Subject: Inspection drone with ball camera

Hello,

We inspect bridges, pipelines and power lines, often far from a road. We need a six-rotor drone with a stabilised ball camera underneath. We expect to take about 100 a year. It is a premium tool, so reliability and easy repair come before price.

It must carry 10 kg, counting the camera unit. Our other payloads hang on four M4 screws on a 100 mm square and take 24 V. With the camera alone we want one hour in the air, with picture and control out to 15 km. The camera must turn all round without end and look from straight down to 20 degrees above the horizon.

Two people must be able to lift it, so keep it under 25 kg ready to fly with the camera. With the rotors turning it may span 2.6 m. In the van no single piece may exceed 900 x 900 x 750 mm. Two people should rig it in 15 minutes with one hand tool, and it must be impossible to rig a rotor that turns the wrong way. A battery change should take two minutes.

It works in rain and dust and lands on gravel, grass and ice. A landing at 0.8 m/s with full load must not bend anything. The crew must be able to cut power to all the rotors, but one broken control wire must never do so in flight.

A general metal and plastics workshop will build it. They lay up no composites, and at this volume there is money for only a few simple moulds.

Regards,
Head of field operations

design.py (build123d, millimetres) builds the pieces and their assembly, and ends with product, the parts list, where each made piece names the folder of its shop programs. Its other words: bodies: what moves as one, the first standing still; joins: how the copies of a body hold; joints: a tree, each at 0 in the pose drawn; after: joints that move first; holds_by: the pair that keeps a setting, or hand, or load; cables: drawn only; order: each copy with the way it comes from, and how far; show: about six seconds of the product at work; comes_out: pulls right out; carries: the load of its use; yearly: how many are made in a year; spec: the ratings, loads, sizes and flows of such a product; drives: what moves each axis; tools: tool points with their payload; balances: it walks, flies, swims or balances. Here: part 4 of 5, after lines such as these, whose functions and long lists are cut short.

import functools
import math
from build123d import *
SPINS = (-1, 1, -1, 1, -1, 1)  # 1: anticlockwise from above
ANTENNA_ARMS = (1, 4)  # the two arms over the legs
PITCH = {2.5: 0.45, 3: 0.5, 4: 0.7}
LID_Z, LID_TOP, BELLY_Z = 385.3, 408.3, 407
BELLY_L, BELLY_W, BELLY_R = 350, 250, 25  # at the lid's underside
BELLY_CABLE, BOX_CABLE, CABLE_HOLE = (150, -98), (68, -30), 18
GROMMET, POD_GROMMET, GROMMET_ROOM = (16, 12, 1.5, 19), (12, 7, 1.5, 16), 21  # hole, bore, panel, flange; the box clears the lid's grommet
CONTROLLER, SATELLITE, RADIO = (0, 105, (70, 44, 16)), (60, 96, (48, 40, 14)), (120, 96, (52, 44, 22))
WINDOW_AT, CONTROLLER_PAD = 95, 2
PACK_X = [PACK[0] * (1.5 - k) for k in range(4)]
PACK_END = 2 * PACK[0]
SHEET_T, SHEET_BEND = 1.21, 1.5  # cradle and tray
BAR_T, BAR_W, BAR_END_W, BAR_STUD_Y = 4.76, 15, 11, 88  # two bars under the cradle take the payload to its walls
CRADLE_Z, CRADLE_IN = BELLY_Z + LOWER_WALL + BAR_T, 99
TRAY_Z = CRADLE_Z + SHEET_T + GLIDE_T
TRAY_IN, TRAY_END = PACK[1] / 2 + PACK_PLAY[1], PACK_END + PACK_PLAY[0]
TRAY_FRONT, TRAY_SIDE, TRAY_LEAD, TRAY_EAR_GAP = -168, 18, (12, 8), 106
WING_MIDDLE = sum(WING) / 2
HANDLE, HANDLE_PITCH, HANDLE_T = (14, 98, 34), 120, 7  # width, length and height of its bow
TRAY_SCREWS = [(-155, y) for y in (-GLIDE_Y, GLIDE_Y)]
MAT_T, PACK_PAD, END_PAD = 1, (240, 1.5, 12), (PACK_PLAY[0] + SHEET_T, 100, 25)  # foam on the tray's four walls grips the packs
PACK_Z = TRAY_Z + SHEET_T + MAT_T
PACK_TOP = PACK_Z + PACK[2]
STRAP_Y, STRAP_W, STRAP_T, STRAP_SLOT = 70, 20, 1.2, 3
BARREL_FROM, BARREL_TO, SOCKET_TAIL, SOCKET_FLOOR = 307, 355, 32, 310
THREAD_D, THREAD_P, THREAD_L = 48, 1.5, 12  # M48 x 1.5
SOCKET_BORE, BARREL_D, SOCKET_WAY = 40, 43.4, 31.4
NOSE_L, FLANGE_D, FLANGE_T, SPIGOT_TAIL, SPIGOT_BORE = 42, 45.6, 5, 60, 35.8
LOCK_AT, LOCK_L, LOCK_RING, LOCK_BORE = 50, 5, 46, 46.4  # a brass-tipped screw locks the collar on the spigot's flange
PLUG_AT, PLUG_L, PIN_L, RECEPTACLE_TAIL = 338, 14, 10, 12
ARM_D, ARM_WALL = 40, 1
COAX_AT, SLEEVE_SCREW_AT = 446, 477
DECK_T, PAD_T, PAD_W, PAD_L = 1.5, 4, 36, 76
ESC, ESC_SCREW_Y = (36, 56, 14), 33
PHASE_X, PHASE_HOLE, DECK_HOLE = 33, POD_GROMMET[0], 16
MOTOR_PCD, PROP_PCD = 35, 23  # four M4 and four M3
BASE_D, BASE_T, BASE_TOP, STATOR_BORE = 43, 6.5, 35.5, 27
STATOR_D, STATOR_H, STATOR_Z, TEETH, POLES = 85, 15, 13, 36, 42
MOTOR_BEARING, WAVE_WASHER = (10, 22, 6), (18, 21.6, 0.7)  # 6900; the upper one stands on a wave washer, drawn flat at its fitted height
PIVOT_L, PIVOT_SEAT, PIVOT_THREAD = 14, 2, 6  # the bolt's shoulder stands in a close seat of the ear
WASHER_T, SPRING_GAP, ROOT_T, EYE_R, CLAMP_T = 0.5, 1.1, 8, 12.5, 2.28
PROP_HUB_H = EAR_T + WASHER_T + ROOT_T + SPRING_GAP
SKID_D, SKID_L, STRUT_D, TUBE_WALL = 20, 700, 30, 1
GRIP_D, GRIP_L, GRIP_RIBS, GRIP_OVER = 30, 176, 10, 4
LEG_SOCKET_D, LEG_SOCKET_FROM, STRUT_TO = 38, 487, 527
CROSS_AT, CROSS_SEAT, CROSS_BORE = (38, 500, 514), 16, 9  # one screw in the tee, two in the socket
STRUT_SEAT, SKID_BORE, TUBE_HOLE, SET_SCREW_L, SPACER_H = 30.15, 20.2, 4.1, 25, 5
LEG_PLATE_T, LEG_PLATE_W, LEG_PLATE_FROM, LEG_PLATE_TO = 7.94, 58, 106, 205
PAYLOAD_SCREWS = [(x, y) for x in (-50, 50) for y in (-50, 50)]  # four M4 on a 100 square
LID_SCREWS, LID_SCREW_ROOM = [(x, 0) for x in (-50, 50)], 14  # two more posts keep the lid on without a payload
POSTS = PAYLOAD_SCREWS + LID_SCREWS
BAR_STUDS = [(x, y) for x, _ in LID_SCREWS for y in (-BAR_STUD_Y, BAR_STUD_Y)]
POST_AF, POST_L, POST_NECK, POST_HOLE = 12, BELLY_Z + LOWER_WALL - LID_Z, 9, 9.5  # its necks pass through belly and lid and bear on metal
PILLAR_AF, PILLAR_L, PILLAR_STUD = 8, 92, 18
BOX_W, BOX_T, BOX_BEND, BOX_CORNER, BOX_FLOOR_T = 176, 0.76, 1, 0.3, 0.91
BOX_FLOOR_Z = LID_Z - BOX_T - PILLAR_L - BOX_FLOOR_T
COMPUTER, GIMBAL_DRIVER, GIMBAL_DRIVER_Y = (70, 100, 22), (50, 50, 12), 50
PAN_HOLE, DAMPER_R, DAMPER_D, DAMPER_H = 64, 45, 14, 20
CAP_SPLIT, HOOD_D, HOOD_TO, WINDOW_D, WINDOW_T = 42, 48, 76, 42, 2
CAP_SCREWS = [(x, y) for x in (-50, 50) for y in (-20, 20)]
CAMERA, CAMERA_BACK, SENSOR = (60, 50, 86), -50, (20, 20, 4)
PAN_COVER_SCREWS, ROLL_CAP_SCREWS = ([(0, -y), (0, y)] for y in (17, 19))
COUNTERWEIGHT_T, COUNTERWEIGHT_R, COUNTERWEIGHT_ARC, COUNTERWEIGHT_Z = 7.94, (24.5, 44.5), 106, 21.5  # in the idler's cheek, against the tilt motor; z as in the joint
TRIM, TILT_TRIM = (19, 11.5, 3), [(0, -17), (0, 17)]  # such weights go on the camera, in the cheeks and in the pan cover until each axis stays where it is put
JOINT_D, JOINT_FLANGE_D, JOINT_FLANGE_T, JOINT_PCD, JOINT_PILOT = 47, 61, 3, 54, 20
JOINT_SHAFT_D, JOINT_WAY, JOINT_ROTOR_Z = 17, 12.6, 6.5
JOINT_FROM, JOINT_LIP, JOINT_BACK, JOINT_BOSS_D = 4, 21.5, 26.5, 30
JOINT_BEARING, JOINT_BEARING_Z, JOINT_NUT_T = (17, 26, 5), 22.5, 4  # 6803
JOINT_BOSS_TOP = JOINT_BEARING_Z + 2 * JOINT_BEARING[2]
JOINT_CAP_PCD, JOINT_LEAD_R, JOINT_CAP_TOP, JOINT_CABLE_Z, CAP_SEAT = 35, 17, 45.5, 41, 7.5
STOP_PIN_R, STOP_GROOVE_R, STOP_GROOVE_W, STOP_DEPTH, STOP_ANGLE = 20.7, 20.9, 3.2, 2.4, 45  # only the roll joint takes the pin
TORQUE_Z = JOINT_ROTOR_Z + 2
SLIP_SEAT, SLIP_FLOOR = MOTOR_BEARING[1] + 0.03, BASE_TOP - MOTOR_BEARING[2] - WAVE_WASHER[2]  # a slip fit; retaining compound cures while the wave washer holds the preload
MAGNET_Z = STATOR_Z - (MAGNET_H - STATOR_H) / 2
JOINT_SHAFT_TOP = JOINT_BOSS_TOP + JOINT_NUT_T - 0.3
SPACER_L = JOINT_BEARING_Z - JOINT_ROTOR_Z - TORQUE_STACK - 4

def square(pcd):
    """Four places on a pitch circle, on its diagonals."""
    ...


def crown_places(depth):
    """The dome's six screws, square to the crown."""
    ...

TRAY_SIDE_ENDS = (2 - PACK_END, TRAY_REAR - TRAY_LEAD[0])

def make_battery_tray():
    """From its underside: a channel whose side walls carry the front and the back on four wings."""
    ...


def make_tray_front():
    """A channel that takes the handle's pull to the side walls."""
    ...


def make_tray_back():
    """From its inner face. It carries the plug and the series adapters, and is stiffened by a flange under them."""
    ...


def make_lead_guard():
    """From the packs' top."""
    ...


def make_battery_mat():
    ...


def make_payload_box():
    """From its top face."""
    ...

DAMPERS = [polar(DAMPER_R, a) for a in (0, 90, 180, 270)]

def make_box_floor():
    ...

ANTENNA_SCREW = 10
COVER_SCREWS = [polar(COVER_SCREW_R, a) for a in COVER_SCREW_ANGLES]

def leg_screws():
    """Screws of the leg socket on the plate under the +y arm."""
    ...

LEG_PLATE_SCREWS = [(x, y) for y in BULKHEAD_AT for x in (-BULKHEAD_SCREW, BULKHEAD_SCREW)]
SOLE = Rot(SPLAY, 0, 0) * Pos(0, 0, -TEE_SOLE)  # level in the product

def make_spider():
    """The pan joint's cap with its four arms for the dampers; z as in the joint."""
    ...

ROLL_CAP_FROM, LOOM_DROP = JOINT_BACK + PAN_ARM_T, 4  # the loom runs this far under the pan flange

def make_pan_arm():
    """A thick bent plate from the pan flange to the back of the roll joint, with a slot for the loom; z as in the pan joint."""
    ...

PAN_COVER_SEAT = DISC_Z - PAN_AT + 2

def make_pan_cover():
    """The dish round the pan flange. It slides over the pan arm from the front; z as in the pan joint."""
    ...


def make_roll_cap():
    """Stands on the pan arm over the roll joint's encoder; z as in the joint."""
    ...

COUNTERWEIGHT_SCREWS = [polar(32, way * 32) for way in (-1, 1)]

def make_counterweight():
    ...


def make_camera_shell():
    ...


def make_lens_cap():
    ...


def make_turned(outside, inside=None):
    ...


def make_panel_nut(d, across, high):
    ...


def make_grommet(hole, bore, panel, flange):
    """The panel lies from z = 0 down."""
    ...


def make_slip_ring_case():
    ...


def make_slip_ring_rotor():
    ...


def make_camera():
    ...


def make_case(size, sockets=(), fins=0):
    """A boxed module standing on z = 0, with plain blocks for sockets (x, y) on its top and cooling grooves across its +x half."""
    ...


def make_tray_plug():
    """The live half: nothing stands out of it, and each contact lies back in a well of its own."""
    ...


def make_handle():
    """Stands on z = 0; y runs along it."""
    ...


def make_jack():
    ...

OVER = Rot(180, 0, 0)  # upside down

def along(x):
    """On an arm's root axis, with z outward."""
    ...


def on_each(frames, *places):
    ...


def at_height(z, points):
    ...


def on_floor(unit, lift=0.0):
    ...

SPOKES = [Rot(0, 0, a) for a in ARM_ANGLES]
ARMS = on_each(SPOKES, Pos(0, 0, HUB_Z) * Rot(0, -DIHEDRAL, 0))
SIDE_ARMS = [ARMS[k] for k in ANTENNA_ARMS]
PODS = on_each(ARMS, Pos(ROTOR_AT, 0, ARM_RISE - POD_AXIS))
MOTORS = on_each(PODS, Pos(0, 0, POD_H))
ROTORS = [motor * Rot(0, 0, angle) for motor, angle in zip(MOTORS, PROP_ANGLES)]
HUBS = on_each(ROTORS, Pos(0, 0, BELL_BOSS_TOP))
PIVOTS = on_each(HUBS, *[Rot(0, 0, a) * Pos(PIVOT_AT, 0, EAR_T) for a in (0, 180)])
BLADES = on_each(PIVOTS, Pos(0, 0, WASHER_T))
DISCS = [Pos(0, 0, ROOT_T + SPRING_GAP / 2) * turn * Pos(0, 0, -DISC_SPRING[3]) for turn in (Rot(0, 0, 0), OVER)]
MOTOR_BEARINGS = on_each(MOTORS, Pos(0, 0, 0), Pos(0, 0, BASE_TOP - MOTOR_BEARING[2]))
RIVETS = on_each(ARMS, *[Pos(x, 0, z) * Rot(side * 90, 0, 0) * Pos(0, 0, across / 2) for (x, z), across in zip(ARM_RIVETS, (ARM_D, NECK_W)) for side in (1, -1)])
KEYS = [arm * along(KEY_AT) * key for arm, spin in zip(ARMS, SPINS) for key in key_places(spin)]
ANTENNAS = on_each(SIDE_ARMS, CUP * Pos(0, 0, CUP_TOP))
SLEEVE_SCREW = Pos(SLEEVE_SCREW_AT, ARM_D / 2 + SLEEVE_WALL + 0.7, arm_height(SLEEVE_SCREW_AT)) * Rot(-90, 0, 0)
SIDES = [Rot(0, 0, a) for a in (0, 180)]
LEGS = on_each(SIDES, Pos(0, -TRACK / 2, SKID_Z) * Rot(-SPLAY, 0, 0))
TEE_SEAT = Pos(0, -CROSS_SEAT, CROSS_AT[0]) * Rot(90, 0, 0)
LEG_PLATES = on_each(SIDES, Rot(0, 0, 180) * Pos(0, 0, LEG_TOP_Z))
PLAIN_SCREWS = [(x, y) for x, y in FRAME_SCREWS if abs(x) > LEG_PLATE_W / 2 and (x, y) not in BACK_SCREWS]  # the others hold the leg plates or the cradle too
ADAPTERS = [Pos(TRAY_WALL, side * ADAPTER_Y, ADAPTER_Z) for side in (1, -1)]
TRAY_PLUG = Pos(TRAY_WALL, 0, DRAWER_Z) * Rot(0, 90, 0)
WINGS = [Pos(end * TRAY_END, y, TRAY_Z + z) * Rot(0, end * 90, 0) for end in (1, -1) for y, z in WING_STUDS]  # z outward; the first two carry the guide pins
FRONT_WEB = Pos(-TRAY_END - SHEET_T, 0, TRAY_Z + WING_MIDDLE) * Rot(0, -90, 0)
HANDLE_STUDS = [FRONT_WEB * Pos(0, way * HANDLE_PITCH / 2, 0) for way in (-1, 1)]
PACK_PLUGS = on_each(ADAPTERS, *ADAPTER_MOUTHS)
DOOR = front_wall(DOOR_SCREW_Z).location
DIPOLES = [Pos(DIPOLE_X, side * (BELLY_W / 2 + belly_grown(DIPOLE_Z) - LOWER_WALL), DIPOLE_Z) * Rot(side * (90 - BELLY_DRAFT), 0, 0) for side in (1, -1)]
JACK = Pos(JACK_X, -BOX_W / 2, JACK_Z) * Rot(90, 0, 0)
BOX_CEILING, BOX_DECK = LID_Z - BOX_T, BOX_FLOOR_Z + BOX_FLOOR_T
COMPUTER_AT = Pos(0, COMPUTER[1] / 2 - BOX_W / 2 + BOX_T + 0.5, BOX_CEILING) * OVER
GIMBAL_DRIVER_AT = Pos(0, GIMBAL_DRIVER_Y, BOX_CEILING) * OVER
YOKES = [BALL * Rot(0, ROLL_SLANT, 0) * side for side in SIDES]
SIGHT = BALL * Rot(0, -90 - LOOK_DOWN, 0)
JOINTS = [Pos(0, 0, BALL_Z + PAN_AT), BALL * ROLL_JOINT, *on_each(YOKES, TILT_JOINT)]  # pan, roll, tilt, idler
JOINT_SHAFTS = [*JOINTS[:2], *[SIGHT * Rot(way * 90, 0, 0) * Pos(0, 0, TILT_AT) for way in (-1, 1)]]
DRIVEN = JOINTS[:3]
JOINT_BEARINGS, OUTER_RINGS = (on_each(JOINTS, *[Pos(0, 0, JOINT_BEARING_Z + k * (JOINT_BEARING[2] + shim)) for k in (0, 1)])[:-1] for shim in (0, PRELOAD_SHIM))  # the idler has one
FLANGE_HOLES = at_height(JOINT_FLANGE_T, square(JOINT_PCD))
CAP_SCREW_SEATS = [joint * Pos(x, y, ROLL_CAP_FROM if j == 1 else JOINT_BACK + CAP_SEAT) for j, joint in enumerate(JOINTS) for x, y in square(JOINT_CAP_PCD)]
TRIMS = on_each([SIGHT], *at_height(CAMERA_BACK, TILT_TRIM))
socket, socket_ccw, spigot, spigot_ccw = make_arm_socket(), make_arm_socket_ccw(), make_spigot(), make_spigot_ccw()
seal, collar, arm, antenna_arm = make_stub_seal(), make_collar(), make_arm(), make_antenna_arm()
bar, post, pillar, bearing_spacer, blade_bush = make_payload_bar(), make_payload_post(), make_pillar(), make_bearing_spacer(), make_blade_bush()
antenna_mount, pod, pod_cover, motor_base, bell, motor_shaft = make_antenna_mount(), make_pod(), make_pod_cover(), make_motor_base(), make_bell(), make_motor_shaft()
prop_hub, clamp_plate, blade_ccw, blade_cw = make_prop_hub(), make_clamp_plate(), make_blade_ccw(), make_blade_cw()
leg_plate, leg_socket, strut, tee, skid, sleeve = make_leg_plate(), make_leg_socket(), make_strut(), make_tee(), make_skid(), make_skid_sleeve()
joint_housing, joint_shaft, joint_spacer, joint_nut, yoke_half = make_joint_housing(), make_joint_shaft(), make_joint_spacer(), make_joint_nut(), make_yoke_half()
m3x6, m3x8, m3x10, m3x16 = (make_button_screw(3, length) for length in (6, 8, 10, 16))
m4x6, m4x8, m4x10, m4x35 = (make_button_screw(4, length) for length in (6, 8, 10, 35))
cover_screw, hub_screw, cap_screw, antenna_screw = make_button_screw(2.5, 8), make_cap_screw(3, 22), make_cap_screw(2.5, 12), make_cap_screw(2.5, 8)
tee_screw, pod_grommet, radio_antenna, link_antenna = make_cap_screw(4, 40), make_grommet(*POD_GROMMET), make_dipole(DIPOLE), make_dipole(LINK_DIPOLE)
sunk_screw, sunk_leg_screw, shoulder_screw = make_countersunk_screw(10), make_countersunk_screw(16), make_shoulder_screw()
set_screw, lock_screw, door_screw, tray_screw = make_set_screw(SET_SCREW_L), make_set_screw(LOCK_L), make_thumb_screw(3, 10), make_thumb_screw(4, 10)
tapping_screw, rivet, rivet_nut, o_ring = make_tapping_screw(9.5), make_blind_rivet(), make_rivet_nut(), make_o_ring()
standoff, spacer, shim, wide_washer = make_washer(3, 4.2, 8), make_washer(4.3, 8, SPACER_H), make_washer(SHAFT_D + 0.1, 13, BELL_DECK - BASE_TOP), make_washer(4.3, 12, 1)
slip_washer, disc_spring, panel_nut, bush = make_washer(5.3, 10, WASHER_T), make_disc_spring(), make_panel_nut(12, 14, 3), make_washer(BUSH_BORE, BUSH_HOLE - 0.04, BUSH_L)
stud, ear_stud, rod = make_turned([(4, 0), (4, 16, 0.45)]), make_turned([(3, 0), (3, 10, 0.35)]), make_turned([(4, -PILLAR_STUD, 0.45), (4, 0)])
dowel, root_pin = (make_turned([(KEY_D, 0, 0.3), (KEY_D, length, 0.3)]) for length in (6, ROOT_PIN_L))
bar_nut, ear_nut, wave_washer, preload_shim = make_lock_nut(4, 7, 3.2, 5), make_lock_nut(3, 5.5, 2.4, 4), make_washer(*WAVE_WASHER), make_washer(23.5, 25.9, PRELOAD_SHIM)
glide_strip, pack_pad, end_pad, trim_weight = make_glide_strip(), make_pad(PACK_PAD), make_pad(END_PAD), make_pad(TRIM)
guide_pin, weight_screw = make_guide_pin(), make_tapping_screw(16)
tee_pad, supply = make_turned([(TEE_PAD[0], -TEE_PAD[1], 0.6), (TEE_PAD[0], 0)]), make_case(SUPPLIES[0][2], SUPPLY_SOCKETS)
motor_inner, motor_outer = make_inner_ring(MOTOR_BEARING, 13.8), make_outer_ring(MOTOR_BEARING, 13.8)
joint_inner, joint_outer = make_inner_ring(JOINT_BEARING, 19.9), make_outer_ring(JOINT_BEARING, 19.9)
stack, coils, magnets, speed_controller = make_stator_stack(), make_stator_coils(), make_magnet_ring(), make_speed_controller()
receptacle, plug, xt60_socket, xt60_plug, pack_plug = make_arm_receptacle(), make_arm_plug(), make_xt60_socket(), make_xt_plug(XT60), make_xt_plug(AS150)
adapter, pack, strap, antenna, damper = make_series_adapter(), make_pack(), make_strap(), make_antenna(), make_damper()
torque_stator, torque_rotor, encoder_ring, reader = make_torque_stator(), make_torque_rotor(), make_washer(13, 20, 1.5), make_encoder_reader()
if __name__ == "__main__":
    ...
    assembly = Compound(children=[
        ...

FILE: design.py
        Pos(0, 0, TRAY_Z) * make_battery_tray(),  # Battery tray-1
        FRONT_WEB * make_tray_front(),  # Tray front-1
        Pos(TRAY_END + SHEET_T, 0, TRAY_Z) * make_tray_back(),  # Tray back-1
        *[p * ear_stud for p in WINGS],  # Tray stud
        *[p * Pos(0, 0, 2 * SHEET_T) * guide_pin for p in WINGS[:2]],  # Guide pin
        *[p * Pos(0, 0, 2 * SHEET_T) * ear_nut for p in WINGS[2:]],  # Tray nut
        FRONT_WEB * Pos(0, 0, SHEET_T) * make_handle(),  # Tray handle-1
        *[p * stud for p in HANDLE_STUDS],  # Handle stud
        *[p * Pos(0, 0, SHEET_T + HANDLE_T) * bar_nut for p in HANDLE_STUDS],  # Handle nut
        *[Pos(end * (PACK_END + END_PAD[0] / 2), 0, TRAY_Z + WING_MIDDLE + END_PAD[2] / 2) * end_pad for end in (-1, 1)],  # End pad
        Pos(0, 0, TRAY_Z + SHEET_T) * make_battery_mat(),  # Battery mat-1
        *[Pos(sum(TRAY_SIDE_ENDS) / 2, side * (TRAY_IN - PACK_PAD[1] / 2), TRAY_Z + TRAY_SIDE - 1) * pack_pad for side in (1, -1)],  # Pack pad
        *[p * tray_screw for p in at_height(TRAY_Z + SHEET_T, TRAY_SCREWS)],  # Tray screw
        TRAY_PLUG * make_tray_plug(),  # Tray plug-1
        *[Pos(x, 0, PACK_Z) * pack for x in PACK_X],  # Battery pack
        Pos(0, 0, PACK_TOP) * make_lead_guard(),  # Lead guard-1
        *[Pos(0, y, TRAY_Z) * strap for y in (-STRAP_Y, STRAP_Y)],  # Battery strap
        *[p * adapter for p in ADAPTERS],  # Series adapter
        *[p * pack_plug for p in PACK_PLUGS],  # Pack plug

        *[p * leg_plate for p in LEG_PLATES],  # Leg plate
        *[p * OVER * m3x16 for p in on_each(LEG_PLATES, *at_height(0, LEG_PLATE_SCREWS))],  # Leg plate screw
        *[p * Pos(0, 0, LEG_SOCKET_FROM) * leg_socket for p in LEGS],  # Leg socket
        *[p * sunk_leg_screw for p in on_each(LEG_PLATES, *at_height(LEG_PLATE_T - 0.12, leg_screws()))],  # Leg socket screw
        *[p * strut for p in LEGS],  # Strut
        *[p * tee for p in LEGS],  # Tee
        *[p * SOLE * tee_pad for p in LEGS],  # Tee pad
        *[p * m4x35 for p in on_each(LEGS, *[Pos(0, -CROSS_SEAT, z) * Rot(90, 0, 0) for z in CROSS_AT[1:]])],  # Cross screw
        *[p * TEE_SEAT * spacer for p in LEGS],  # Tee spacer
        *[p * TEE_SEAT * Pos(0, 0, SPACER_H) * tee_screw for p in LEGS],  # Tee screw
        *[p * skid for p in LEGS],  # Skid
        *[p * Pos(0, SKID_D / 2 - TUBE_WALL - 0.14 - SET_SCREW_L, 0) * Rot(90, 0, 0) * set_screw for p in LEGS],  # Skid screw
        *[p * sleeve for p in on_each(LEGS, *on_each(SIDES, Pos(SKID_L / 2 + GRIP_OVER, 0, 0) * Rot(0, -90, 0)))],  # Skid sleeve

        *[p * arm for k, p in enumerate(ARMS) if k not in ANTENNA_ARMS],  # Arm
        *[p * antenna_arm for p in SIDE_ARMS],  # Antenna arm
        *[p * along(BARREL_TO) * spigot for p, spin in zip(ARMS, SPINS) if spin < 0],  # Spigot
        *[p * along(BARREL_TO) * spigot_ccw for p, spin in zip(ARMS, SPINS) if spin > 0],  # Spigot CCW
        *[p * Pos(0, 0, BARREL_D / 2 - 6.1) * dowel for p in KEYS],  # Key dowel
        *[p * along(PLUG_AT) * plug for p in ARMS],  # Arm plug
        *[p * along(BARREL_FROM) * collar for p in ARMS],  # Collar
        *[p * Pos(BARREL_FROM + LOCK_AT, 0, FLANGE_D / 2 + LOCK_L) * lock_screw for p in ARMS],  # Lock screw
        *[p * rivet for p in RIVETS],  # Blind rivet
        *[p * bush for p in on_each(DRIVEN, Pos(-JOINT_LEAD_R, 0, JOINT_LIP)) + on_each(SIDE_ARMS, Pos(COAX_AT, ARM_D / 2 - 0.1, 0) * Rot(90, 0, 0))],  # Cable bush
        *[p * antenna_mount for p in SIDE_ARMS],  # Antenna mount
        *[p * SLEEVE_SCREW * tapping_screw for p in SIDE_ARMS],  # Mount screw
        *[p * antenna for p in ANTENNAS],  # Antenna
        *[p * OVER * antenna_screw for p in on_each(ANTENNAS, *at_height(-3, [(-ANTENNA_SCREW, 0), (ANTENNA_SCREW, 0)]))],  # Antenna screw
        *[p * pod for p in PODS],  # Pod
        *[p * Pos(PHASE_X, 0, 0) * pod_grommet for p in MOTORS],  # Pod grommet
        *[p * pod_cover for p in PODS],  # Pod cover
        *[p * OVER * cover_screw for p in on_each(PODS, *at_height(0, COVER_SCREWS))],  # Cover screw
        *[p * Pos(0, 0, -PAD_T) * speed_controller for p in MOTORS],  # Speed controller
        *[p * OVER * m3x6 for p in on_each(MOTORS, *at_height(-PAD_T - 2, [(0, -ESC_SCREW_Y), (0, ESC_SCREW_Y)]))],  # Controller screw
        *[p * motor_base for p in MOTORS],  # Motor base
        *[p * OVER * sunk_screw for p in on_each(MOTORS, *at_height(0.12 - PAD_T, square(MOTOR_PCD)))],  # Motor screw
        *[p * Pos(0, 0, STATOR_Z) * stack for p in MOTORS],  # Stator stack
        *[p * Pos(0, 0, STATOR_Z) * coils for p in MOTORS],  # Stator coils
        *[p * motor_outer for p in MOTOR_BEARINGS],  # Motor bearing outer
        *[p * motor_inner for p in MOTOR_BEARINGS],  # Motor bearing inner
        *[p * Pos(0, 0, SLIP_FLOOR) * wave_washer for p in MOTORS],  # Wave washer
        *[p * Pos(0, 0, MOTOR_BEARING[2]) * bearing_spacer for p in ROTORS],  # Bearing spacer
        *[p * bell for p in ROTORS],  # Bell
        *[p * Pos(0, 0, MAGNET_Z) * magnets for p in ROTORS],  # Magnet ring
        *[p * motor_shaft for p in ROTORS],  # Motor shaft
        *[p * Pos(0, 0, BASE_TOP) * shim for p in ROTORS],  # Shim
        *[p * OVER * wide_washer for p in ROTORS],  # Shaft washer
        *[p * Pos(0, 0, -1) * OVER * m4x8 for p in ROTORS],  # Shaft screw
        *[p * prop_hub for p in HUBS],  # Prop hub
        *[p * Pos(0, 0, PROP_HUB_H) * clamp_plate for p in HUBS],  # Clamp plate
        *[p * hub_screw for p in on_each(HUBS, *at_height(PROP_HUB_H + CLAMP_T, square(PROP_PCD)))],  # Hub screw
        *[p * Pos(0, 0, -PIVOT_SEAT) * shoulder_screw for p in PIVOTS],  # Blade bolt
        *[p * slip_washer for p in PIVOTS],  # Blade washer
        *[p * disc_spring for p in on_each(BLADES, *DISCS)],  # Disc spring
        *[p * blade_ccw for k, p in enumerate(BLADES) if SPINS[k // 2] > 0],  # Blade CCW
        *[p * blade_cw for k, p in enumerate(BLADES) if SPINS[k // 2] < 0],  # Blade CW
        *[p * blade_bush for p in BLADES],  # Blade bush

        *[p * OVER * stud for p in at_height(CRADLE_Z + SHEET_T, POSTS + BAR_STUDS)],  # Payload stud
        *[Pos(x, 0, CRADLE_Z - BAR_T) * bar for x, _ in LID_SCREWS],  # Payload bar
        *[p * OVER * bar_nut for p in at_height(CRADLE_Z - BAR_T, BAR_STUDS)],  # Bar nut
        *[p * post for p in at_height(LID_Z, POSTS)],  # Payload post
        *[p * OVER * wide_washer for p in at_height(LID_Z, LID_SCREWS)],  # Lid washer
        *[p * OVER * m4x8 for p in at_height(LID_Z - 1, LID_SCREWS)],  # Lid screw
        Pos(0, 0, LID_Z) * make_payload_box(),  # Payload box-1
        Pos(*BOX_CABLE, LID_Z + GROMMET[2]) * make_grommet(*GROMMET),  # Box grommet-1
        *[p * pillar for p in at_height(BOX_DECK, PAYLOAD_SCREWS)],  # Pillar
        *[p * rod for p in at_height(BOX_CEILING + PILLAR_STUD / 2, PAYLOAD_SCREWS)],  # Pillar stud
        Pos(0, 0, BOX_FLOOR_Z) * make_box_floor(),  # Box floor-1
        *[p * OVER * m4x10 for p in at_height(BOX_FLOOR_Z, PAYLOAD_SCREWS)],  # Box screw
        COMPUTER_AT * make_case(COMPUTER, fins=6),  # Payload computer-1
        GIMBAL_DRIVER_AT * make_case(GIMBAL_DRIVER, [(-15, -12), (0, -12), (15, -12)]),  # Gimbal controller-1
        JACK * make_jack(),  # Power jack-1
        JACK * Pos(0, 0, -BOX_T) * OVER * make_panel_nut(8, 13, 4),  # Jack nut-1

        *[p * damper for p in at_height(BOX_DECK, DAMPERS)],  # Damper
        *[p * OVER * m3x6 for p in at_height(BOX_FLOOR_Z, DAMPERS)],  # Damper screw
        *[p * m3x10 for p in at_height(BOX_DECK + DAMPER_H + 5, DAMPERS)],  # Spider screw
        JOINTS[0] * make_spider(),  # Spider-1
        JOINTS[0] * make_slip_ring_case(),  # Slip ring case-1
        JOINTS[0] * make_slip_ring_rotor(),  # Slip ring rotor-1
        JOINTS[0] * make_pan_arm(),  # Pan arm-1
        JOINTS[0] * make_pan_cover(),  # Pan cover-1
        *[p * OVER * m3x8 for p in on_each(JOINTS[:1], *at_height(PAN_COVER_SEAT, PAN_COVER_SCREWS))],  # Pan cover screw
        JOINTS[1] * make_roll_cap(),  # Roll cap-1
        *[p * cap_screw for p in on_each(JOINTS[1:2], *at_height(ROLL_CAP_FROM + CAP_SEAT, ROLL_CAP_SCREWS))],  # Roll cap screw
        *[p * yoke_half for p in YOKES],  # Yoke half
        JOINTS[3] * Pos(0, 0, COUNTERWEIGHT_Z) * make_counterweight(),  # Counterweight-1
        *[p * OVER * weight_screw for p in on_each(JOINTS[3:], *at_height(COUNTERWEIGHT_Z, COUNTERWEIGHT_SCREWS))],  # Counterweight screw
        *[p * trim_weight for p in TRIMS],  # Trim weight
        *[p * joint_housing for p in JOINTS],  # Joint housing
        *[p * cap_screw for p in CAP_SCREW_SEATS],  # Cap screw
        *[p * joint_shaft for p in JOINT_SHAFTS],  # Joint shaft
        JOINT_SHAFTS[1] * Pos(STOP_PIN_R, 0, 0) * dowel,  # Stop pin-1
        *[p * joint_outer for p in OUTER_RINGS],  # Joint bearing outer
        *[p * Pos(0, 0, JOINT_BEARING_Z + JOINT_BEARING[2]) * preload_shim for p in DRIVEN],  # Preload shim
        *[p * joint_inner for p in JOINT_BEARINGS],  # Joint bearing inner
        *[p * Pos(0, 0, TORQUE_Z) * torque_stator for p in DRIVEN],  # Gimbal stator
        *[p * Pos(0, 0, JOINT_ROTOR_Z) * torque_rotor for p in DRIVEN],  # Gimbal rotor
        *[p * Pos(0, 0, JOINT_BEARING_Z - SPACER_L) * joint_spacer for p in DRIVEN],  # Joint spacer
        *[p * Pos(0, 0, JOINT_BOSS_TOP) * joint_nut for p in DRIVEN],  # Joint nut
        *[p * Pos(0, 0, JOINT_BOSS_TOP + JOINT_NUT_T) * encoder_ring for p in DRIVEN],  # Encoder ring
        *[p * Pos(0, 0, JOINT_CAP_TOP - 2) * reader for p in DRIVEN],  # Encoder reader
        *[p * m3x8 for p in on_each(JOINT_SHAFTS[:1], *FLANGE_HOLES)],  # Pan screw
        *[p * tapping_screw for p in on_each(JOINT_SHAFTS[1:2], *FLANGE_HOLES)],  # Flange screw
        *[p * m3x10 for p in on_each(JOINT_SHAFTS[2:], *FLANGE_HOLES)],  # Camera screw
        SIGHT * make_camera_shell(),  # Camera shell-1
        SIGHT * make_lens_cap(),  # Lens cap-1
        *[p * tapping_screw for p in on_each([SIGHT], *at_height(CAP_SPLIT + 3, CAP_SCREWS))],  # Lens cap screw
        SIGHT * Pos(0, 0, HOOD_TO - WINDOW_T - 2) * make_turned([(WINDOW_D, 0), (WINDOW_D, WINDOW_T)]),  # Window-1
        SIGHT * make_camera(),  # Camera-1
        SIGHT * Pos(0, 0, CAMERA_BACK) * OVER * make_case(SENSOR),  # Inertial sensor-1
    ])


# ================================================================ product
UP, DOWN, OUT, BACK, LEFT, RIGHT = (0, 0, 1), (0, 0, -1), (1, 0, 0), (-1, 0, 0), (0, 1, 0), (0, -1, 0)
WORLD = Pos(0, 0, 0)
SIX = range(len(ARMS))


def point(frame, local=(0, 0, 0)):
    return [round(v, 3) for v in (frame * Pos(*local)).position]


def way(frame, local=UP):
    return [round(v, 5) for v in ((frame * Pos(*local)).position - frame.position).normalized()]


def one(name, k=0):
    return f"{name}-{k + 1}"


def some(name, count, k=0):
    """The copies of the k-th set."""
    return [one(name, k * count + i) for i in range(count)]


def put(copies, local=None, travel=30, frame=WORLD, **more):
    step = {"put": [copies] if isinstance(copies, str) else copies, **more}
    return {**step, "from": way(frame, local), "travel": travel} if local else step


def lead(copies, *moves, frame=WORLD):
    """Put in along several straight moves, given from its place outward."""
    return {"put": [copies] if isinstance(copies, str) else copies, "path": [[round(a - b, 3) for a, b in zip(point(frame, move), point(frame))] for move in moves]}


def group(name, steps, *placing):
    return [{"group": name, "steps": steps}, put("@" + name, *placing)]


def tube(k):
    plain = [i for i in SIX if i not in ANTENNA_ARMS]
    return one("Arm", plain.index(k)) if k in plain else one("Antenna arm", ANTENNA_ARMS.index(k))


def blade(k, i):
    return one("Blade CCW" if SPINS[k] > 0 else "Blade CW", k // 2 * 2 + i)


def handed(name, k):
    """The socket or spigot of this arm."""
    return one(name + " CCW" * (SPINS[k] > 0), k // 2)


def antenna_set(k):
    j = ANTENNA_ARMS.index(k) if k in ANTENNA_ARMS else None
    return [] if j is None else [one("Cable bush", len(DRIVEN) + j), one("Antenna mount", j), one("Mount screw", j), one("Antenna", j), *some("Antenna screw", 2, j)]


def copies_of(k, **counts):
    return [copy for name, count in counts.items() for copy in some(name.replace("_", " "), count, k)]


def made(material, finish, **more):
    return {"material": material, "finish": finish, **more}


def bought(name, material=None, finish=None, grams=None, **more):
    return {"bought": name, **{k: v for k, v in (("material", material), ("finish", finish), ("grams", grams)) if v}, **more}


def thread(d, start, end, male=False, pitch=None):
    return {"male": male, "d": d, "pitch": pitch or PITCH[d], "from": [round(v, 3) for v in start], "to": [round(v, 3) for v in end]}


AL6061, AL7075, AL5052 = "aluminium 6061-T6", "aluminium 7075-T6", "aluminium 5052-H32"
BLACK, WHITE, PRINTED = "#26272a anodised aluminium", "#f1f1f4 paint", "#28282a plastic"
ANTENNA_MARK = "#b5a516 paint"  # on the antenna mounts, and on the leg sockets under their places
STATOR_SET = "frameless outrunner motor 85 x 15, 36 slots, 42 poles, 100 rpm/V, 48 V, 35 A peak"
TORQUE_SET = "frameless torque motor 40 x 8, bore 17, 0.1 N m, gimbal winding 24 V, 2 A peak"
CONNECTOR = "arm connector, 2 power contacts 60 A, 2 signal, 1 coaxial"
DRAWER_SET = "blind-mate drawer connector, 4 power contacts 125 A, 8 signal, guide pins gather 2 mm"
SLIP_RING = "capsule slip ring 12.5 mm, 12 ways, 2 A"

MADE = {
    "Floor": made(AL7075, BLACK), "Ring": made(AL7075, BLACK), "Rib": made(AL7075, BLACK), "Web": made(AL7075, BLACK), "Bulkhead": made(AL6061, "aluminium"),
    "Root tube": made(AL6061, "aluminium"), "Stub seal": made("silicone", "#12966a rubber"),
    **dict.fromkeys(("Arm socket", "Arm socket CCW"), made(AL7075, BLACK, threads=[thread(THREAD_D, (0, 0, 0), (0, 0, THREAD_L), True, THREAD_P)])),
    "Collar": made(AL7075, BLACK, threads=[thread(THREAD_D, (0, 0, 0), (0, 0, THREAD_L), False, THREAD_P)]),
    "Upper shell": made("ASA", "#f1f1f4 plastic"), "Lower shell": made("ASA", "#f1f1f4 plastic"), "Dome": made("ASA", "#f1f1f4 plastic"),
    "Belly lid": made("ASA", "#f1f1f4 plastic"), "Battery door": made("PA12", WHITE), "Connector bay": made("PA12", PRINTED), "Seam strip": made("ASA", "#f1f1f4 plastic"),
    "Power hub": made("FR4", "black"), "Cradle": made(AL5052, "aluminium"), "Battery tray": made(AL5052, "aluminium"), "Battery mat": made("foam", "black foam"),
    "Leg plate": made(AL7075, "#b5a516 anodised aluminium"), "Leg socket": made(AL6061, ANTENNA_MARK), "Strut": made(AL7075, BLACK), "Tee": made(AL6061, BLACK),
    "Skid": made(AL7075, "#6f6a64 anodised aluminium"), "Skid sleeve": made("foam", "#222224 foam"),
    "Arm": made(AL6061, WHITE), "Antenna arm": made(AL6061, WHITE), "Spigot": made(AL7075, BLACK), "Spigot CCW": made(AL7075, BLACK), "Antenna mount": made("PA12", ANTENNA_MARK),
    "Pod": made(AL6061, BLACK), "Pod cover": made("PC", "#4a423c plastic"), "Motor base": made(AL6061, BLACK), "Bell": made(AL6061, BLACK),
    "Motor shaft": made("stainless steel 303", "stainless steel"), "Prop hub": made(AL7075, BLACK), "Clamp plate": made(AL7075, BLACK),
    "Blade CCW": made("PA66-GF50", "#38322e plastic"), "Blade CW": made("PA66-GF50", "#38322e plastic"), "Blade bush": made(AL7075, BLACK),
    "Bearing spacer": made(AL7075, "aluminium"), "Payload bar": made(AL7075, "aluminium"),
    "Payload post": made(AL6061, "aluminium", threads=[thread(4, (0, 0, 0), (0, 0, POST_L))]),
    "Pillar": made(AL6061, "aluminium"),
    "Payload box": made(AL5052, "#26282d paint"), "Box floor": made(AL5052, "#26282d paint"),
    "Spider": made("PA12", PRINTED), "Pan arm": made(AL5052, BLACK), "Yoke half": made("PA12", PRINTED),
    "Camera shell": made("PA12", PRINTED), "Lens cap": made("PA12", PRINTED), "Joint housing": made(AL6061, BLACK),
    "Joint shaft": made(AL7075, BLACK, threads=[thread(JOINT_SHAFT_D, (0, 0, JOINT_BOSS_TOP - 0.5), (0, 0, JOINT_SHAFT_TOP), True, 1)]),
    "Joint spacer": made(AL6061, "aluminium"),
    "Joint nut": made(AL7075, "aluminium", threads=[thread(JOINT_SHAFT_D, (0, 0, 0), (0, 0, JOINT_NUT_T), False, 1)]),
    "Pan cover": made("PA12", PRINTED), "Roll cap": made("PA12", PRINTED), "Counterweight": made("stainless steel 304", "stainless steel"), "Compass mast": made("PA12", PRINTED),
    "Tray front": made(AL5052, "aluminium"), "Tray back": made(AL5052, "aluminium"), "Guide pin": made(AL7075, BLACK), "Lead guard": made("PC", "clear"),
}

BOUGHT = {
    # Screws in metal take medium threadlocker; those that seat on ASA, PC or the door have a nylon patch instead
    **{name: bought(size) for size, names in {
        "ISO7380 M2.5x8": ["Cover screw"], "ISO7380 M3x6": ["Controller screw", "Damper screw"],
        "ISO7380 M3x8": ["Floor screw", "Ring screw", "Pan screw", "Pan cover screw"], "ISO7380 M3x10": ["Dome screw", "Spider screw", "Camera screw", "Back screw", "Power hub screw"],
        "ISO7380 M3x16": ["Leg plate screw"], "ISO7380 M4x6": ["Cradle screw"], "ISO7380 M4x8": ["Shaft screw", "Lid screw"], "ISO7380 M4x10": ["Box screw"], "ISO7380 M4x35": ["Cross screw"],
        "ISO4762 M2.5x8": ["Antenna screw"], "ISO4762 M2.5x12": ["Cap screw", "Roll cap screw"], "ISO4762 M3x22": ["Hub screw"],
        "ISO10642 M4x10": ["Motor screw"], "ISO10642 M4x16": ["Leg socket screw"], "ISO4762 M4x40": ["Tee screw"], "ISO4026 M4x25": ["Skid screw"],
        "TAPPING 2.9x9.5": ["Bay screw", "Mount screw", "Flange screw", "Lens cap screw"], "TAPPING 2.9x16": ["Counterweight screw"],
        "ISO2338 3x6": ["Key dowel", "Stop pin"], "ISO2338 3x10": ["Root pin"],
        "STANDOFF M3x8": ["Hub standoff"], "CLINCH M4": ["Cradle nut"], "STUD M4x16": ["Payload stud", "Handle stud"], "STUD M3x10": ["Ear stud", "Tray stud"], "ORING 39.5x1.5": ["O-ring"],
        "ISO10511 M4": ["Bar nut", "Handle nut"], "ISO10511 M3": ["Ear nut", "Tray nut"], "ROD M4x18": ["Pillar stud"],
        "BEARING 6900": ["Motor bearing outer", "Motor bearing inner"], "BEARING 6803": ["Joint bearing outer", "Joint bearing inner"],
        "JACK 5.5x2.1": ["Power jack"], "ISO4035 M8x1": ["Jack nut"]}.items() for name in names},
    "Blade bolt": bought("shoulder screw 5 x 14, M4, 12.9", "alloy steel 12.9", "blackened steel", 4.3, threads=[thread(4, (0, 0, -1), (0, 0, -PIVOT_THREAD), True)]),
    "Lock screw": bought("brass-tipped set screw M4 x 5, with nylon patch", "stainless steel 304", "stainless steel", 0.4, threads=[thread(4, (0, 0, 0), (0, 0, -LOCK_L), True)]),
    "Wave washer": bought("bearing preload wave washer 21.6 x 18, free height 1.5, 30 N at 0.7", "stainless spring steel 301", "stainless steel", 0.2, flexible=True),

    "Preload shim": bought("shim ring 23.5 x 25.9 x 0.05, steel, picked for 30 N of preload", "steel", "steel", 0.04),
    "Tee pad": bought("self-adhesive rubber foot 16 x 2", "rubber", "black rubber", 0.5),
    "Glide strip": bought("self-adhesive UHMW-PE wear strip 12 x 3, 300 long", "UHMW polyethylene", "white plastic", 9.9),
    "Blade washer": bought("ptfe washer M5, 5.3 x 10 x 0.5", "PTFE", "white plastic", 0.06),
    "Disc spring": bought("disc spring DIN 2093 B, 10 x 5.2 x 0.4, 209 N", "stainless spring steel 301", "stainless steel", 0.18, flexible=True),
    "Cable bush": bought("insulating cable bush 3.5 x 2.5 x 5, nylon", "PA6", "white plastic", 0.03),
    **dict.fromkeys(("Shaft washer", "Lid washer"), bought("large or penny washer ISO7093 M4, 12 x 1, zinc steel", "zinc steel", "zinc steel", 0.8)),
    "Shim": bought("shim ring 10 x 13 x 1.5, steel", "steel", "steel", 0.6),
    "Tee spacer": bought("round spacer M4 x 5, bore 4.3, outside 8, aluminium", "aluminium", BLACK, 0.5),
    **dict.fromkeys(("Blind rivet", "Socket rivet"), bought("sealed blind rivet 3.2 x 6, dome, aluminium, grip 1.5 to 3.5", "aluminium AlMg3.5", "aluminium", 0.34, set=True)),
    "Rivet nut": bought("closed-end blind rivet nut M3, flat head, sheet 0.5-2, steel", "zinc steel", "zinc steel", 1.3, threads=[thread(3, (0, 0, -4.5), (0, 0, -10.5))]),
    "Door screw": bought("knurled thumb screw M3 x 10, with collar, head 12 x 7.5", "stainless steel 303", "stainless steel", 3.7, threads=[thread(3, (0, 0, 0), (0, 0, -10), True)]),
    "Tray screw": bought("knurled thumb screw M4 x 10, with collar, head 16 x 9.5", "stainless steel 303", "stainless steel", 8.7, threads=[thread(4, (0, 0, 0), (0, 0, -10), True)]),
    "Tray handle": bought("bridge handle, 120 centres, 34 high, through holes for M4, 500 N", "PA6-GF30", "black plastic", 23),
    "End pad": bought("self-adhesive EPDM foam tape 25 x 5, 100 long, drawn as fitted", "foam", "black foam", 1.5),
    "Trim weight": bought("self-adhesive steel balance weight 5 g, 19 x 11.5 x 3", "zinc steel", "zinc steel", 5),
    "Pack pad": bought("self-adhesive EPDM foam tape 12 x 1.5, 240 long", "foam", "black foam", 0.6),
    "Dome tape": bought("self-adhesive EPDM foam sealing tape 4 x 1.2", "foam", "black foam", 1),
    **{name: bought(f"rubber grommet for a {hole} mm hole, {hole} x {bore}, {panel} mm panel", "rubber", "black rubber", grams, flexible=True)
       for name, (hole, bore, panel, _), grams in (("Floor grommet", GROMMET, 1.4), ("Pod grommet", POD_GROMMET, 0.9), ("Box grommet", GROMMET, 1.4))},
    "Arming button": bought("sealed arming button M12, momentary, two normally open contacts, with line-monitoring resistors, 2 A", "stainless steel 304", "stainless steel", 5.8, threads=[thread(12, (0, 0, 0), (0, 0, -12), True, 0.75)]),
    "Service socket": bought("sealed service socket M12, 4 pins, USB", "nickel brass", "nickel", 6, threads=[thread(12, (0, 0, 0), (0, 0, -8), True, 0.75)]),
    "Panel nut": bought("panel nut M12 x 0.75", "nickel brass", "nickel", 1.1, threads=[thread(12, (0, 0, 0), (0, 0, 3), False, 0.75)]),
    "Arm receptacle": bought(CONNECTOR + ", receptacle", "PA6 with gold-plated brass contacts", "black plastic", 16),
    "Arm plug": bought(CONNECTOR + ", plug", "PA6 with gold-plated brass contacts", "black plastic", 14),
    "XT60 socket": bought("XT60PW-F board socket, 60 A", "PA6 with gold-plated brass contacts", "#e8b812 plastic", 4),
    "XT60 plug": bought("XT60 cable plug, 60 A", "PA6 with gold-plated brass contacts", "#e8b812 plastic", 4),
    "Pack plug": bought("AS150U cable plug, 150 A, with signal pins", "PA6 with gold-plated brass contacts", "black plastic", 13),
    "Series adapter": bought("AS150U series adapter, two sockets, with 150 A fuse and potted tails", "PA6 with gold-plated brass contacts", "black plastic", 36),
    "Tray plug": bought(DRAWER_SET + ", cable half with touch-proof recessed sockets", "PBT with silver-plated copper contacts", "black plastic", 38),
    "Tray receptacle": bought(DRAWER_SET + ", floating half with pins and side crimp barrels", "PBT with silver-plated copper contacts", "black plastic", 40),
    "Main switch": bought("latching solid-state contactor 60 V 300 A, two parallel channels, holds its state when a control lead opens; monitored button input and two coded stop inputs, "
                          "precharge, current sensor, CAN, fused unswitched outlet, potted 8 AWG tails", "aluminium case", "black paint", 95),
    "Battery pack": bought("semi-solid lithium polymer pack 6S 22.2 V 27 Ah 5C, 190 x 65 x 90, with protection board, thermistor and isolated CAN gauge", "lithium polymer cells", "#2d4f8f plastic", 2350),
    "Battery strap": bought("hook-and-loop strap 20 x 800", "nylon webbing", "black fabric", 14, flexible=True),
    "Controller pad": bought("double-sided damping foam pad 70 x 44 x 2", "foam", "grey foam", 2),
    "Flight controller": bought("flight controller with inertial sensors and barometer, two supply inputs, 5 V 1.2 W", "aluminium case", "aluminium", 60),
    "Compass": bought("remote three-axis compass, CAN, 5 V 0.2 W", "ABS case", "black plastic", 6),
    "Satellite receiver": bought("two-antenna RTK satellite receiver, 5 V 0.8 W", "aluminium case", "dark grey paint", 35),
    "Video radio": bought("video and telemetry radio 2.4 GHz, 15 km, 24 V 8 W", "aluminium case", "aluminium", 75),
    "Radio antenna": bought("self-adhesive dipole antenna 2.4 GHz, 40 x 8", "FR4", "black", 0.5),
    "Control receiver": bought("radio control receiver 900 MHz, two antennas, with two coded stop outputs, 5 V 0.3 W", "ABS case", "black plastic", 12),
    "Link antenna": bought("self-adhesive dipole antenna 900 MHz, 110 x 12", "FR4", "black", 1.5),
    "Avionics supply": bought("step-down regulator 30-60 V to 5 V, 3 A", "aluminium case", "black paint", 11),
    "Payload regulator": bought("step-down regulator 30-60 V to 24 V, 6 A", "aluminium case", "black paint", 60),
    "Antenna": bought("helical satellite antenna 33 x 50, SMA", "ABS radome", PRINTED, 25, threads=[thread(2.5, (x, 0, 0), (x, 0, 6)) for x in (-ANTENNA_SCREW, ANTENNA_SCREW)]),
    "Speed controller": bought("brushless motor speed controller 60 A, 12S, sensorless, DShot, potted", "aluminium case", "black paint", 70),
    "Stator stack": bought(STATOR_SET, "laminated silicon steel", "steel", 188),
    "Stator coils": bought(STATOR_SET, "enamelled copper wire", "copper", 106),
    "Magnet ring": bought(STATOR_SET, "steel ring with neodymium magnets", "nickel", 100),
    "Payload computer": bought("payload computer with video encoder, 24 V 15 W", "aluminium case", "dark grey paint", 190),
    "Gimbal controller": bought("three-axis brushless gimbal controller, 24 V, 2 A peak an axis", "aluminium case", "black paint", 35),
    "Damper": bought("damping mount 14 x 20, two M3 tapped steel inserts", "silicone on steel inserts", "#4d6fa8 rubber", 5,
                     threads=[thread(3, (0, 0, 0), (0, 0, 6)), thread(3, (0, 0, DAMPER_H), (0, 0, DAMPER_H - 6))]),
    "Slip ring case": bought(SLIP_RING, "ABS", "black plastic", 4), "Slip ring rotor": bought(SLIP_RING, "ABS", "black plastic", 3),
    "Gimbal stator": bought(TORQUE_SET, "laminated silicon steel with copper windings", "copper", 59.5),
    "Gimbal rotor": bought(TORQUE_SET, "steel ring with neodymium magnets", "nickel", 22.4),
    "Encoder ring": bought("magnetic encoder ring 20 x 13 x 1.5, two tracks", "bonded ferrite", "#3b3430 plastic", 1),
    "Encoder reader": bought("off-axis magnetic encoder reader, 14 bit, 24 V, CAN", "FR4", "green", 1),
    "Camera": bought("30x zoom block camera, 1080p, 24 V 5 W", "magnesium case and glass", "black paint", 280,
                     threads=[thread(3, (x, side * CAMERA[1] / 2, z), (x, side * (CAMERA[1] / 2 - 6), z)) for side in (1, -1) for x, z in square(JOINT_PCD)]),
    "Window": bought("coated glass window 42 x 2", "glass", "clear", 7),
    "Inertial sensor": bought("six-axis inertial sensor module, 24 V, CAN", "ABS case", "black plastic", 3),
}


def arm_joins(k):
    socket, spigot = handed("Arm socket", k), handed("Spigot", k)
    pod, base, bell, shaft = (one(name, k) for name in ("Pod", "Motor base", "Bell", "Motor shaft"))
    return [
        *[[one("Root tube", k), other, "glue"] for other in (*some("Bulkhead", 2, k), socket)], [one("Root pin", k), one("Bulkhead", 2 * k), "press"],
        [one("Stub seal", k), socket, "glue"], [one("Arm receptacle", k), socket, "glue"],  # receptacle and plug are bonded while mated in a jig
        [one("XT60 socket", k), "Power hub-1", "solder"], [one("XT60 plug", k), one("XT60 socket", k), "press"],  # plugged by hand and held by its sprung pins
        [one("Pod grommet", k), pod, "snap"], [spigot, tube(k), "glue"], [pod, tube(k), "glue"], [one("Arm plug", k), spigot, "glue"],
        *[[dowel, spigot, "press"] for dowel in some("Key dowel", 2, k)], *[[blade(k, i), one("Blade bush", 2 * k + i), "overmould"] for i in (0, 1)],
        *[[bush, tube(k), "glue"] for bush in antenna_set(k)[:1]],
        [one("Stator stack", k), base, "glue"], [one("Magnet ring", k), bell, "glue"], [shaft, bell, "press"],
        *[[ring, base, how] for ring, how in zip(some("Motor bearing outer", 2, k), ("press", "glue"))], *[[ring, shaft, "press"] for ring in some("Motor bearing inner", 2, k)],
    ]


def joint_bearings(j, ring):
    return some(f"Joint bearing {ring}", 2, j)[: 2 if j < len(DRIVEN) else 1]


def joint_joins(j, cap):
    housing, shaft = one("Joint housing", j), one("Joint shaft", j)
    joins = [*[[ring, housing, "press"] for ring in joint_bearings(j, "outer")], *[[ring, shaft, "press"] for ring in joint_bearings(j, "inner")]]
    if j < len(DRIVEN):
        joins += [[one("Gimbal stator", j), housing, "glue"], [one("Gimbal rotor", j), shaft, "glue"], [one("Cable bush", j), housing, "glue"],
                  [one("Encoder ring", j), one("Joint nut", j), "glue"], [one("Encoder reader", j), cap, "glue"]]
    return joins


def joint_case(j):
    driven = copies_of(j, Gimbal_stator=1, Cable_bush=1, Encoder_reader=1, Preload_shim=1) if j < len(DRIVEN) else []
    return [*copies_of(j, Joint_housing=1, Cap_screw=4), *joint_bearings(j, "outer"), *driven]


def joint_output(j):
    driven = copies_of(j, Gimbal_rotor=1, Joint_spacer=1, Joint_nut=1, Encoder_ring=1) if j < len(DRIVEN) else []
    return [one("Joint shaft", j), *joint_bearings(j, "inner"), *driven]


def cartridge(j):
    """Steps that build one gimbal joint."""
    at, driven = JOINTS[j], j < len(DRIVEN)
    steps = [put(one("Joint housing", j))] + [put(one("Cable bush", j), UP, 15, at), put(one("Gimbal stator", j), DOWN, 25, at)] * driven
    lower, *upper = (put([outer, inner], UP, 15, at) for outer, inner in zip(joint_bearings(j, "outer"), joint_bearings(j, "inner")))
    steps += [lower, *[put(one("Preload shim", j), UP, 15, at)] * driven, *upper]
    if not driven:
        return steps + [put(one("Joint shaft", j), DOWN, 40, at)]
    steps += group(f"joint shaft {j + 1}", [put(one("Joint shaft", j)), *[put("Stop pin-1", UP, 10, at)] * (j == 1),
                                            put(one("Gimbal rotor", j), UP, 35, at), put(one("Joint spacer", j), UP, 25, at)], DOWN, 40, at)
    return steps + [put(one("Joint nut", j), UP, 10, at), put(one("Encoder ring", j), UP, 10, at)]


TILT_WEIGHTS = some("Trim weight", len(TILT_TRIM))


def put_reader(j):
    return lead(one("Encoder reader", j), (0, 0, -1), (-8, 0, 0), (0, 0, -40), frame=JOINTS[j])


def gimbal_steps():
    steps = [put("Camera shell-1"), *group("camera", [put("Camera-1"), put(["Inertial sensor-1", *TILT_WEIGHTS], DOWN, 10, SIGHT)], UP, 110, SIGHT)]
    for i, j in enumerate((2, 3)):
        steps += [*group(f"tilt joint {i + 1}", cartridge(j), UP, 30, JOINTS[j]), put(some("Camera screw", 4, i), UP, 30, JOINTS[j])]
    steps += [*group("lens cap", [put("Lens cap-1"), put("Window-1", UP, 10, SIGHT)], UP, 40, SIGHT), put(some("Lens cap screw", 4), UP, 30, SIGHT)]
    steps += [*group("driven yoke", [put("Yoke half-1"), put_reader(2)], UP, 60, JOINTS[2])]
    steps += group("idler yoke", [put("Yoke half-2"), put("Counterweight-1", DOWN, 15, JOINTS[3]), put(some("Counterweight screw", 2), DOWN, 20, JOINTS[3])], UP, 60, JOINTS[3])
    steps += [put(some("Cap screw", 4, j), UP, 30, JOINTS[j]) for j in (2, 3)]
    steps += [*group("roll joint", cartridge(1), UP, 20, JOINTS[1]), put(some("Flange screw", 4), UP, 40, JOINTS[1])]
    arm = [put("Pan arm-1"), *group("roll cap", [put("Roll cap-1"), put_reader(1)], UP, 15, JOINTS[1]), put(some("Roll cap screw", 2), UP, 20, JOINTS[1]),
           put("Pan cover-1", BACK, 95), put(some("Pan cover screw", 2), DOWN, 12)]
    steps += [*group("pan arm", arm, UP, 40, JOINTS[1]), put(some("Cap screw", 4, 1), UP, 30, JOINTS[1])]
    steps += [*group("pan joint", cartridge(0), UP, 20), put(some("Pan screw", 4), UP, 40)]
    steps += group("box floor", [put("Box floor-1"), put(some("Damper", 4), UP), put(some("Damper screw", 4), DOWN, 10)], UP, 40)
    steps += [*group("spider", [put("Spider-1"), put_reader(0)], UP, 25), put(some("Cap screw", 4), UP), put(some("Spider screw", 4), UP, 20)]
    return steps + [put(["Slip ring case-1", "Slip ring rotor-1"], UP, 25)]


def arm_steps(k):
    at, motor = ARMS[k], MOTORS[k]
    rivets = some("Blind rivet", 4, k)
    steps = [put(tube(k))]
    if antenna_set(k):
        bush, mount, screw, antenna, *screws = antenna_set(k)
        steps += [put(bush, LEFT, 8, at), *group(f"antenna {k + 1}", [put(mount), put(antenna, UP, 15), put(screws, DOWN, 40)], BACK, 130, at), put(screw, LEFT, 15, at)]
    steps += [put(one("Collar", k), BACK, 20, at)]
    steps += group(f"spigot {k + 1}", [put(handed("Spigot", k)), put(one("Arm plug", k), BACK, 45, at), *[put(one("Key dowel", i), UP, 10, KEYS[i]) for i in (2 * k, 2 * k + 1)]],
                   BACK, 120, at)
    steps += [put(one("Pod", k), OUT, 60, at), put(rivets[0::2], RIGHT, 10, at), put(rivets[1::2], LEFT, 10, at), put(one("Pod grommet", k), UP, 10, motor)]
    lower, upper = ([one("Motor bearing outer", i), one("Motor bearing inner", i)] for i in (2 * k, 2 * k + 1))
    steps += group(f"motor {k + 1}", [
        put(one("Motor base", k)),
        put(lower, DOWN, 10, motor), put(one("Bearing spacer", k), UP, 35, motor), put(one("Wave washer", k), UP, 10, motor), put(upper, UP, 10, motor),
        put([one("Stator stack", k), one("Stator coils", k)], UP, 30, motor),
        *group(f"bell {k + 1}", [put(one("Bell", k)), put(one("Motor shaft", k), UP, 45, motor), put(one("Magnet ring", k), DOWN, 30, motor), put(one("Shim", k), DOWN, 40, motor)], UP, 40, motor),
        put(one("Shaft washer", k), DOWN, 5, motor), put(one("Shaft screw", k), DOWN, 12, motor)], UP, 10, motor)
    steps += [put(some("Motor screw", 4, k), DOWN, 45, motor), put(one("Speed controller", k), DOWN, 35, motor), put(some("Controller screw", 2, k), DOWN, 40, motor),
              put(one("Pod cover", k), DOWN, 10, motor), put(some("Cover screw", 3, k), DOWN, 12, motor)]
    steps += [put(one("Prop hub", k), UP, 25, motor), put(some("Blade washer", 2, k), UP, 25, motor)]
    for i in (0, 1):
        steps += group(f"blade {k + 1}{'ab'[i]}", [put(one("Blade bush", 2 * k + i)), put(blade(k, i), UP, 10, motor)], UP, 25, motor)
    return steps + [put(copies, UP, 25, motor) for copies in (
        some("Disc spring", 4, k)[0::2], some("Disc spring", 4, k)[1::2], one("Clamp plate", k), some("Blade bolt", 2, k), some("Hub screw", 4, k))]


def leg_steps(i):
    at = LEGS[i]
    foot = [put(one("Strut", i)), put(one("Tee", i), DOWN, 45, at), put(one("Tee spacer", i), RIGHT, 10, at), put(one("Tee screw", i), RIGHT, 45, at),
            put(one("Tee pad", i), DOWN, 10), put(one("Skid", i), OUT, 380, at), put(one("Skid screw", i), RIGHT, 30, at), put(one("Skid sleeve", 2 * i), OUT, GRIP_L, at), put(one("Skid sleeve", 2 * i + 1), BACK, GRIP_L, at)]
    return [*group(f"leg {i + 1}", foot, DOWN, 45, at), put(some("Cross screw", 2, i), RIGHT, 40, at)]


def root_steps(k):
    at, rivets = ARMS[k], some("Socket rivet", 2, k)
    steps = [put(one("Root tube", k)), put(handed("Arm socket", k), OUT, 40, at), put(rivets[0], RIGHT, 10, at), put(rivets[1], LEFT, 10, at),
             put(one("O-ring", k), OUT, 45, at), put(one("Arm receptacle", k), OUT, 60, at)]
    return [*group(f"root {k + 1}", steps, OUT, 80, at), put(one("Root pin", k), UP, 15)]


CRADLE_STEPS = [
    put("Cradle-1"), put(some("Payload stud", len(POSTS + BAR_STUDS)), UP, 20), put(some("Cradle nut", 6), DOWN, 10), put(some("Ear stud", 6)[2:], OUT, 15),
    put(some("Glide strip", 2), UP, 10), put(some("Payload bar", 2), DOWN, 20), put(some("Bar nut", 4), DOWN, 15),
    put(["Tray receptacle-1", "Main switch-1"], BACK, 15), put(some("Ear nut", 6)[2:], BACK, 10)]
TRAY_STEPS = [
    put("Battery tray-1"), put(some("Tray stud", 4), BACK, 15), put(some("Tray stud", 4, 1), OUT, 15),
    *group("tray back", [put("Tray back-1"), put(some("Ear stud", 2), BACK, 15), put("Tray plug-1", OUT, 15), put(some("Ear nut", 2), OUT, 10), put(some("Series adapter", 2), OUT, 10)], OUT, 15),
    put(some("Guide pin", 2) + some("Tray nut", 2), OUT, 10),
    *group("tray front", [put("Tray front-1"), put(some("Handle stud", 2), OUT, 20), put("Tray handle-1", BACK, 20), put(some("Handle nut", 2), BACK, 15)], BACK, 15),
    put(some("Tray nut", 6)[2:], BACK, 10), put("Battery mat-1", UP, 50),
    put("End pad-1", OUT, 10), put("End pad-2", BACK, 10), put("Pack pad-1", RIGHT, 10), put("Pack pad-2", LEFT, 10),
    *[put(pack, UP, 60) for pack in some("Battery pack", 4)], put(some("Pack plug", 4), UP, 10), put("Lead guard-1", UP, 10), put(some("Battery strap", 2), in_place="tied")]

ORDER = [
    put("Floor-1"), put("Floor grommet-1", UP, 10), put(some("Hub standoff", 3), DOWN, 12), put(some("Bulkhead", 12), UP), put(some("Floor screw", len(PLAIN_SCREWS)), DOWN, 12),
    put(some("Rib", 6) + some("Web", 4), UP),
    *group("power hub", [put("Power hub-1"), put(some("XT60 socket", 6), UP)], UP), put("Compass mast-1", UP), put(some("Power hub screw", 3), UP, 12), put("Compass-1", UP, 10),
    *[put(one("XT60 plug", k), OUT, 10, SPOKES[k]) for k in SIX],
    put("Controller pad-1", UP), put(["Flight controller-1", "Satellite receiver-1", "Video radio-1", "Control receiver-1", "Payload regulator-1", *some("Avionics supply", 2)], UP),
    put("Ring-1", UP), put(some("Ring screw", 24), UP, 12), *[step for k in SIX for step in root_steps(k)],
    *[step for i in (0, 1) for step in group(f"leg mount {i + 1}", [put(one("Leg socket", i)), put(one("Leg plate", i), UP), put(some("Leg socket screw", 4, i), UP, 20)], DOWN)],
    put(some("Leg plate screw", 8), DOWN, 18),
    *group("cradle", CRADLE_STEPS, DOWN), put(some("Cradle screw", 4), UP, 60), put(some("Back screw", 2), DOWN, 12),
    *group("lower shell", [put("Lower shell-1"), *[put(one("Radio antenna", k), UP, 10, at) for k, at in enumerate(DIPOLES)], put(["Rivet nut-7", "Rivet nut-8"], UP, 15, DOOR),
                           put(some("Seam strip", 6), UP, 15)], DOWN, 170),
    put(some("Payload post", len(POSTS)), DOWN, 15),
    *group("upper shell", [put("Upper shell-1"), *[put(one("Rivet nut", k), UP, 15, at) for k, at in enumerate(crown_places(0))], put("Dome tape-1", UP)], UP, 60),
    *[put(one("Stub seal", k), OUT, 60, ARMS[k]) for k in SIX],
    *leg_steps(0), *leg_steps(1),
    *group("belly lid", [
        put("Belly lid-1"), put("Box grommet-1", UP, 10), put(some("Link antenna", 2), UP, 10),
        *group("bay", [put("Connector bay-1"), put(["Arming button-1", "Service socket-1"], OUT, 25), put(some("Panel nut", 2), BACK, 20)], UP),
        put(some("Bay screw", 2), DOWN, 12)], DOWN),
    put(some("Lid washer", 2), DOWN, 10), put(some("Lid screw", 2), DOWN, 12),
    *group("box", [put("Payload box-1"), put("Power jack-1", RIGHT, 16), put("Jack nut-1", LEFT, 14), put(["Payload computer-1", "Gimbal controller-1"], DOWN, 100)], DOWN),
    *[step for k in range(4) for step in group(f"pillar {k + 1}", [put(one("Pillar", k)), put(one("Pillar stud", k), UP, 12)], DOWN, 15)],
    *group("gimbal", gimbal_steps(), DOWN, 50), *[lead(one("Box screw", k), (0, 0, -14), (0, 1.5 * y, 0)) for k, (_, y) in enumerate(PAYLOAD_SCREWS)],
    *[step for k in SIX for step in (*group(f"arm {k + 1}", arm_steps(k), OUT, 55, ARMS[k]), put(one("Lock screw", k), UP, 8, ARMS[k]))],
    *group("tray", TRAY_STEPS, BACK, BELLY_L), lead(some("Tray screw", 2), (0, 0, 15), (-50, 0, 0)),
    lead("Battery door-1", (0, 2.2, 0.3), (0, 0, 15), frame=DOOR), put(some("Door screw", 2), UP, 14, DOOR),
    put("Dome-1", UP), *[put(one("Dome screw", k), UP, 14, at) for k, at in enumerate(crown_places(0))],
]


def run(body, frame, *stations):
    return [[body, point(frame, at), way(frame, heading)] for at, heading in stations]


def cable(d, colour, *runs):
    return {"d": d, "finish": colour + " rubber", "through": [station for stations in runs for station in stations]}


def socket_on(unit, socket):
    return point(on_floor(unit, CONTROLLER_PAD * (unit == CONTROLLER)), (*socket, unit[2][2] + 1))


def arch(d, colour, start, end, top, aside=0):
    """A lead from one upright socket to another."""
    middle = [(start[0] + end[0]) / 2, (start[1] + end[1]) / 2 + aside]
    return cable(d, colour, run("frame", WORLD, (start, UP), ((*middle, top), (end[0] - start[0], end[1] - start[1], 0)), (end, DOWN)))
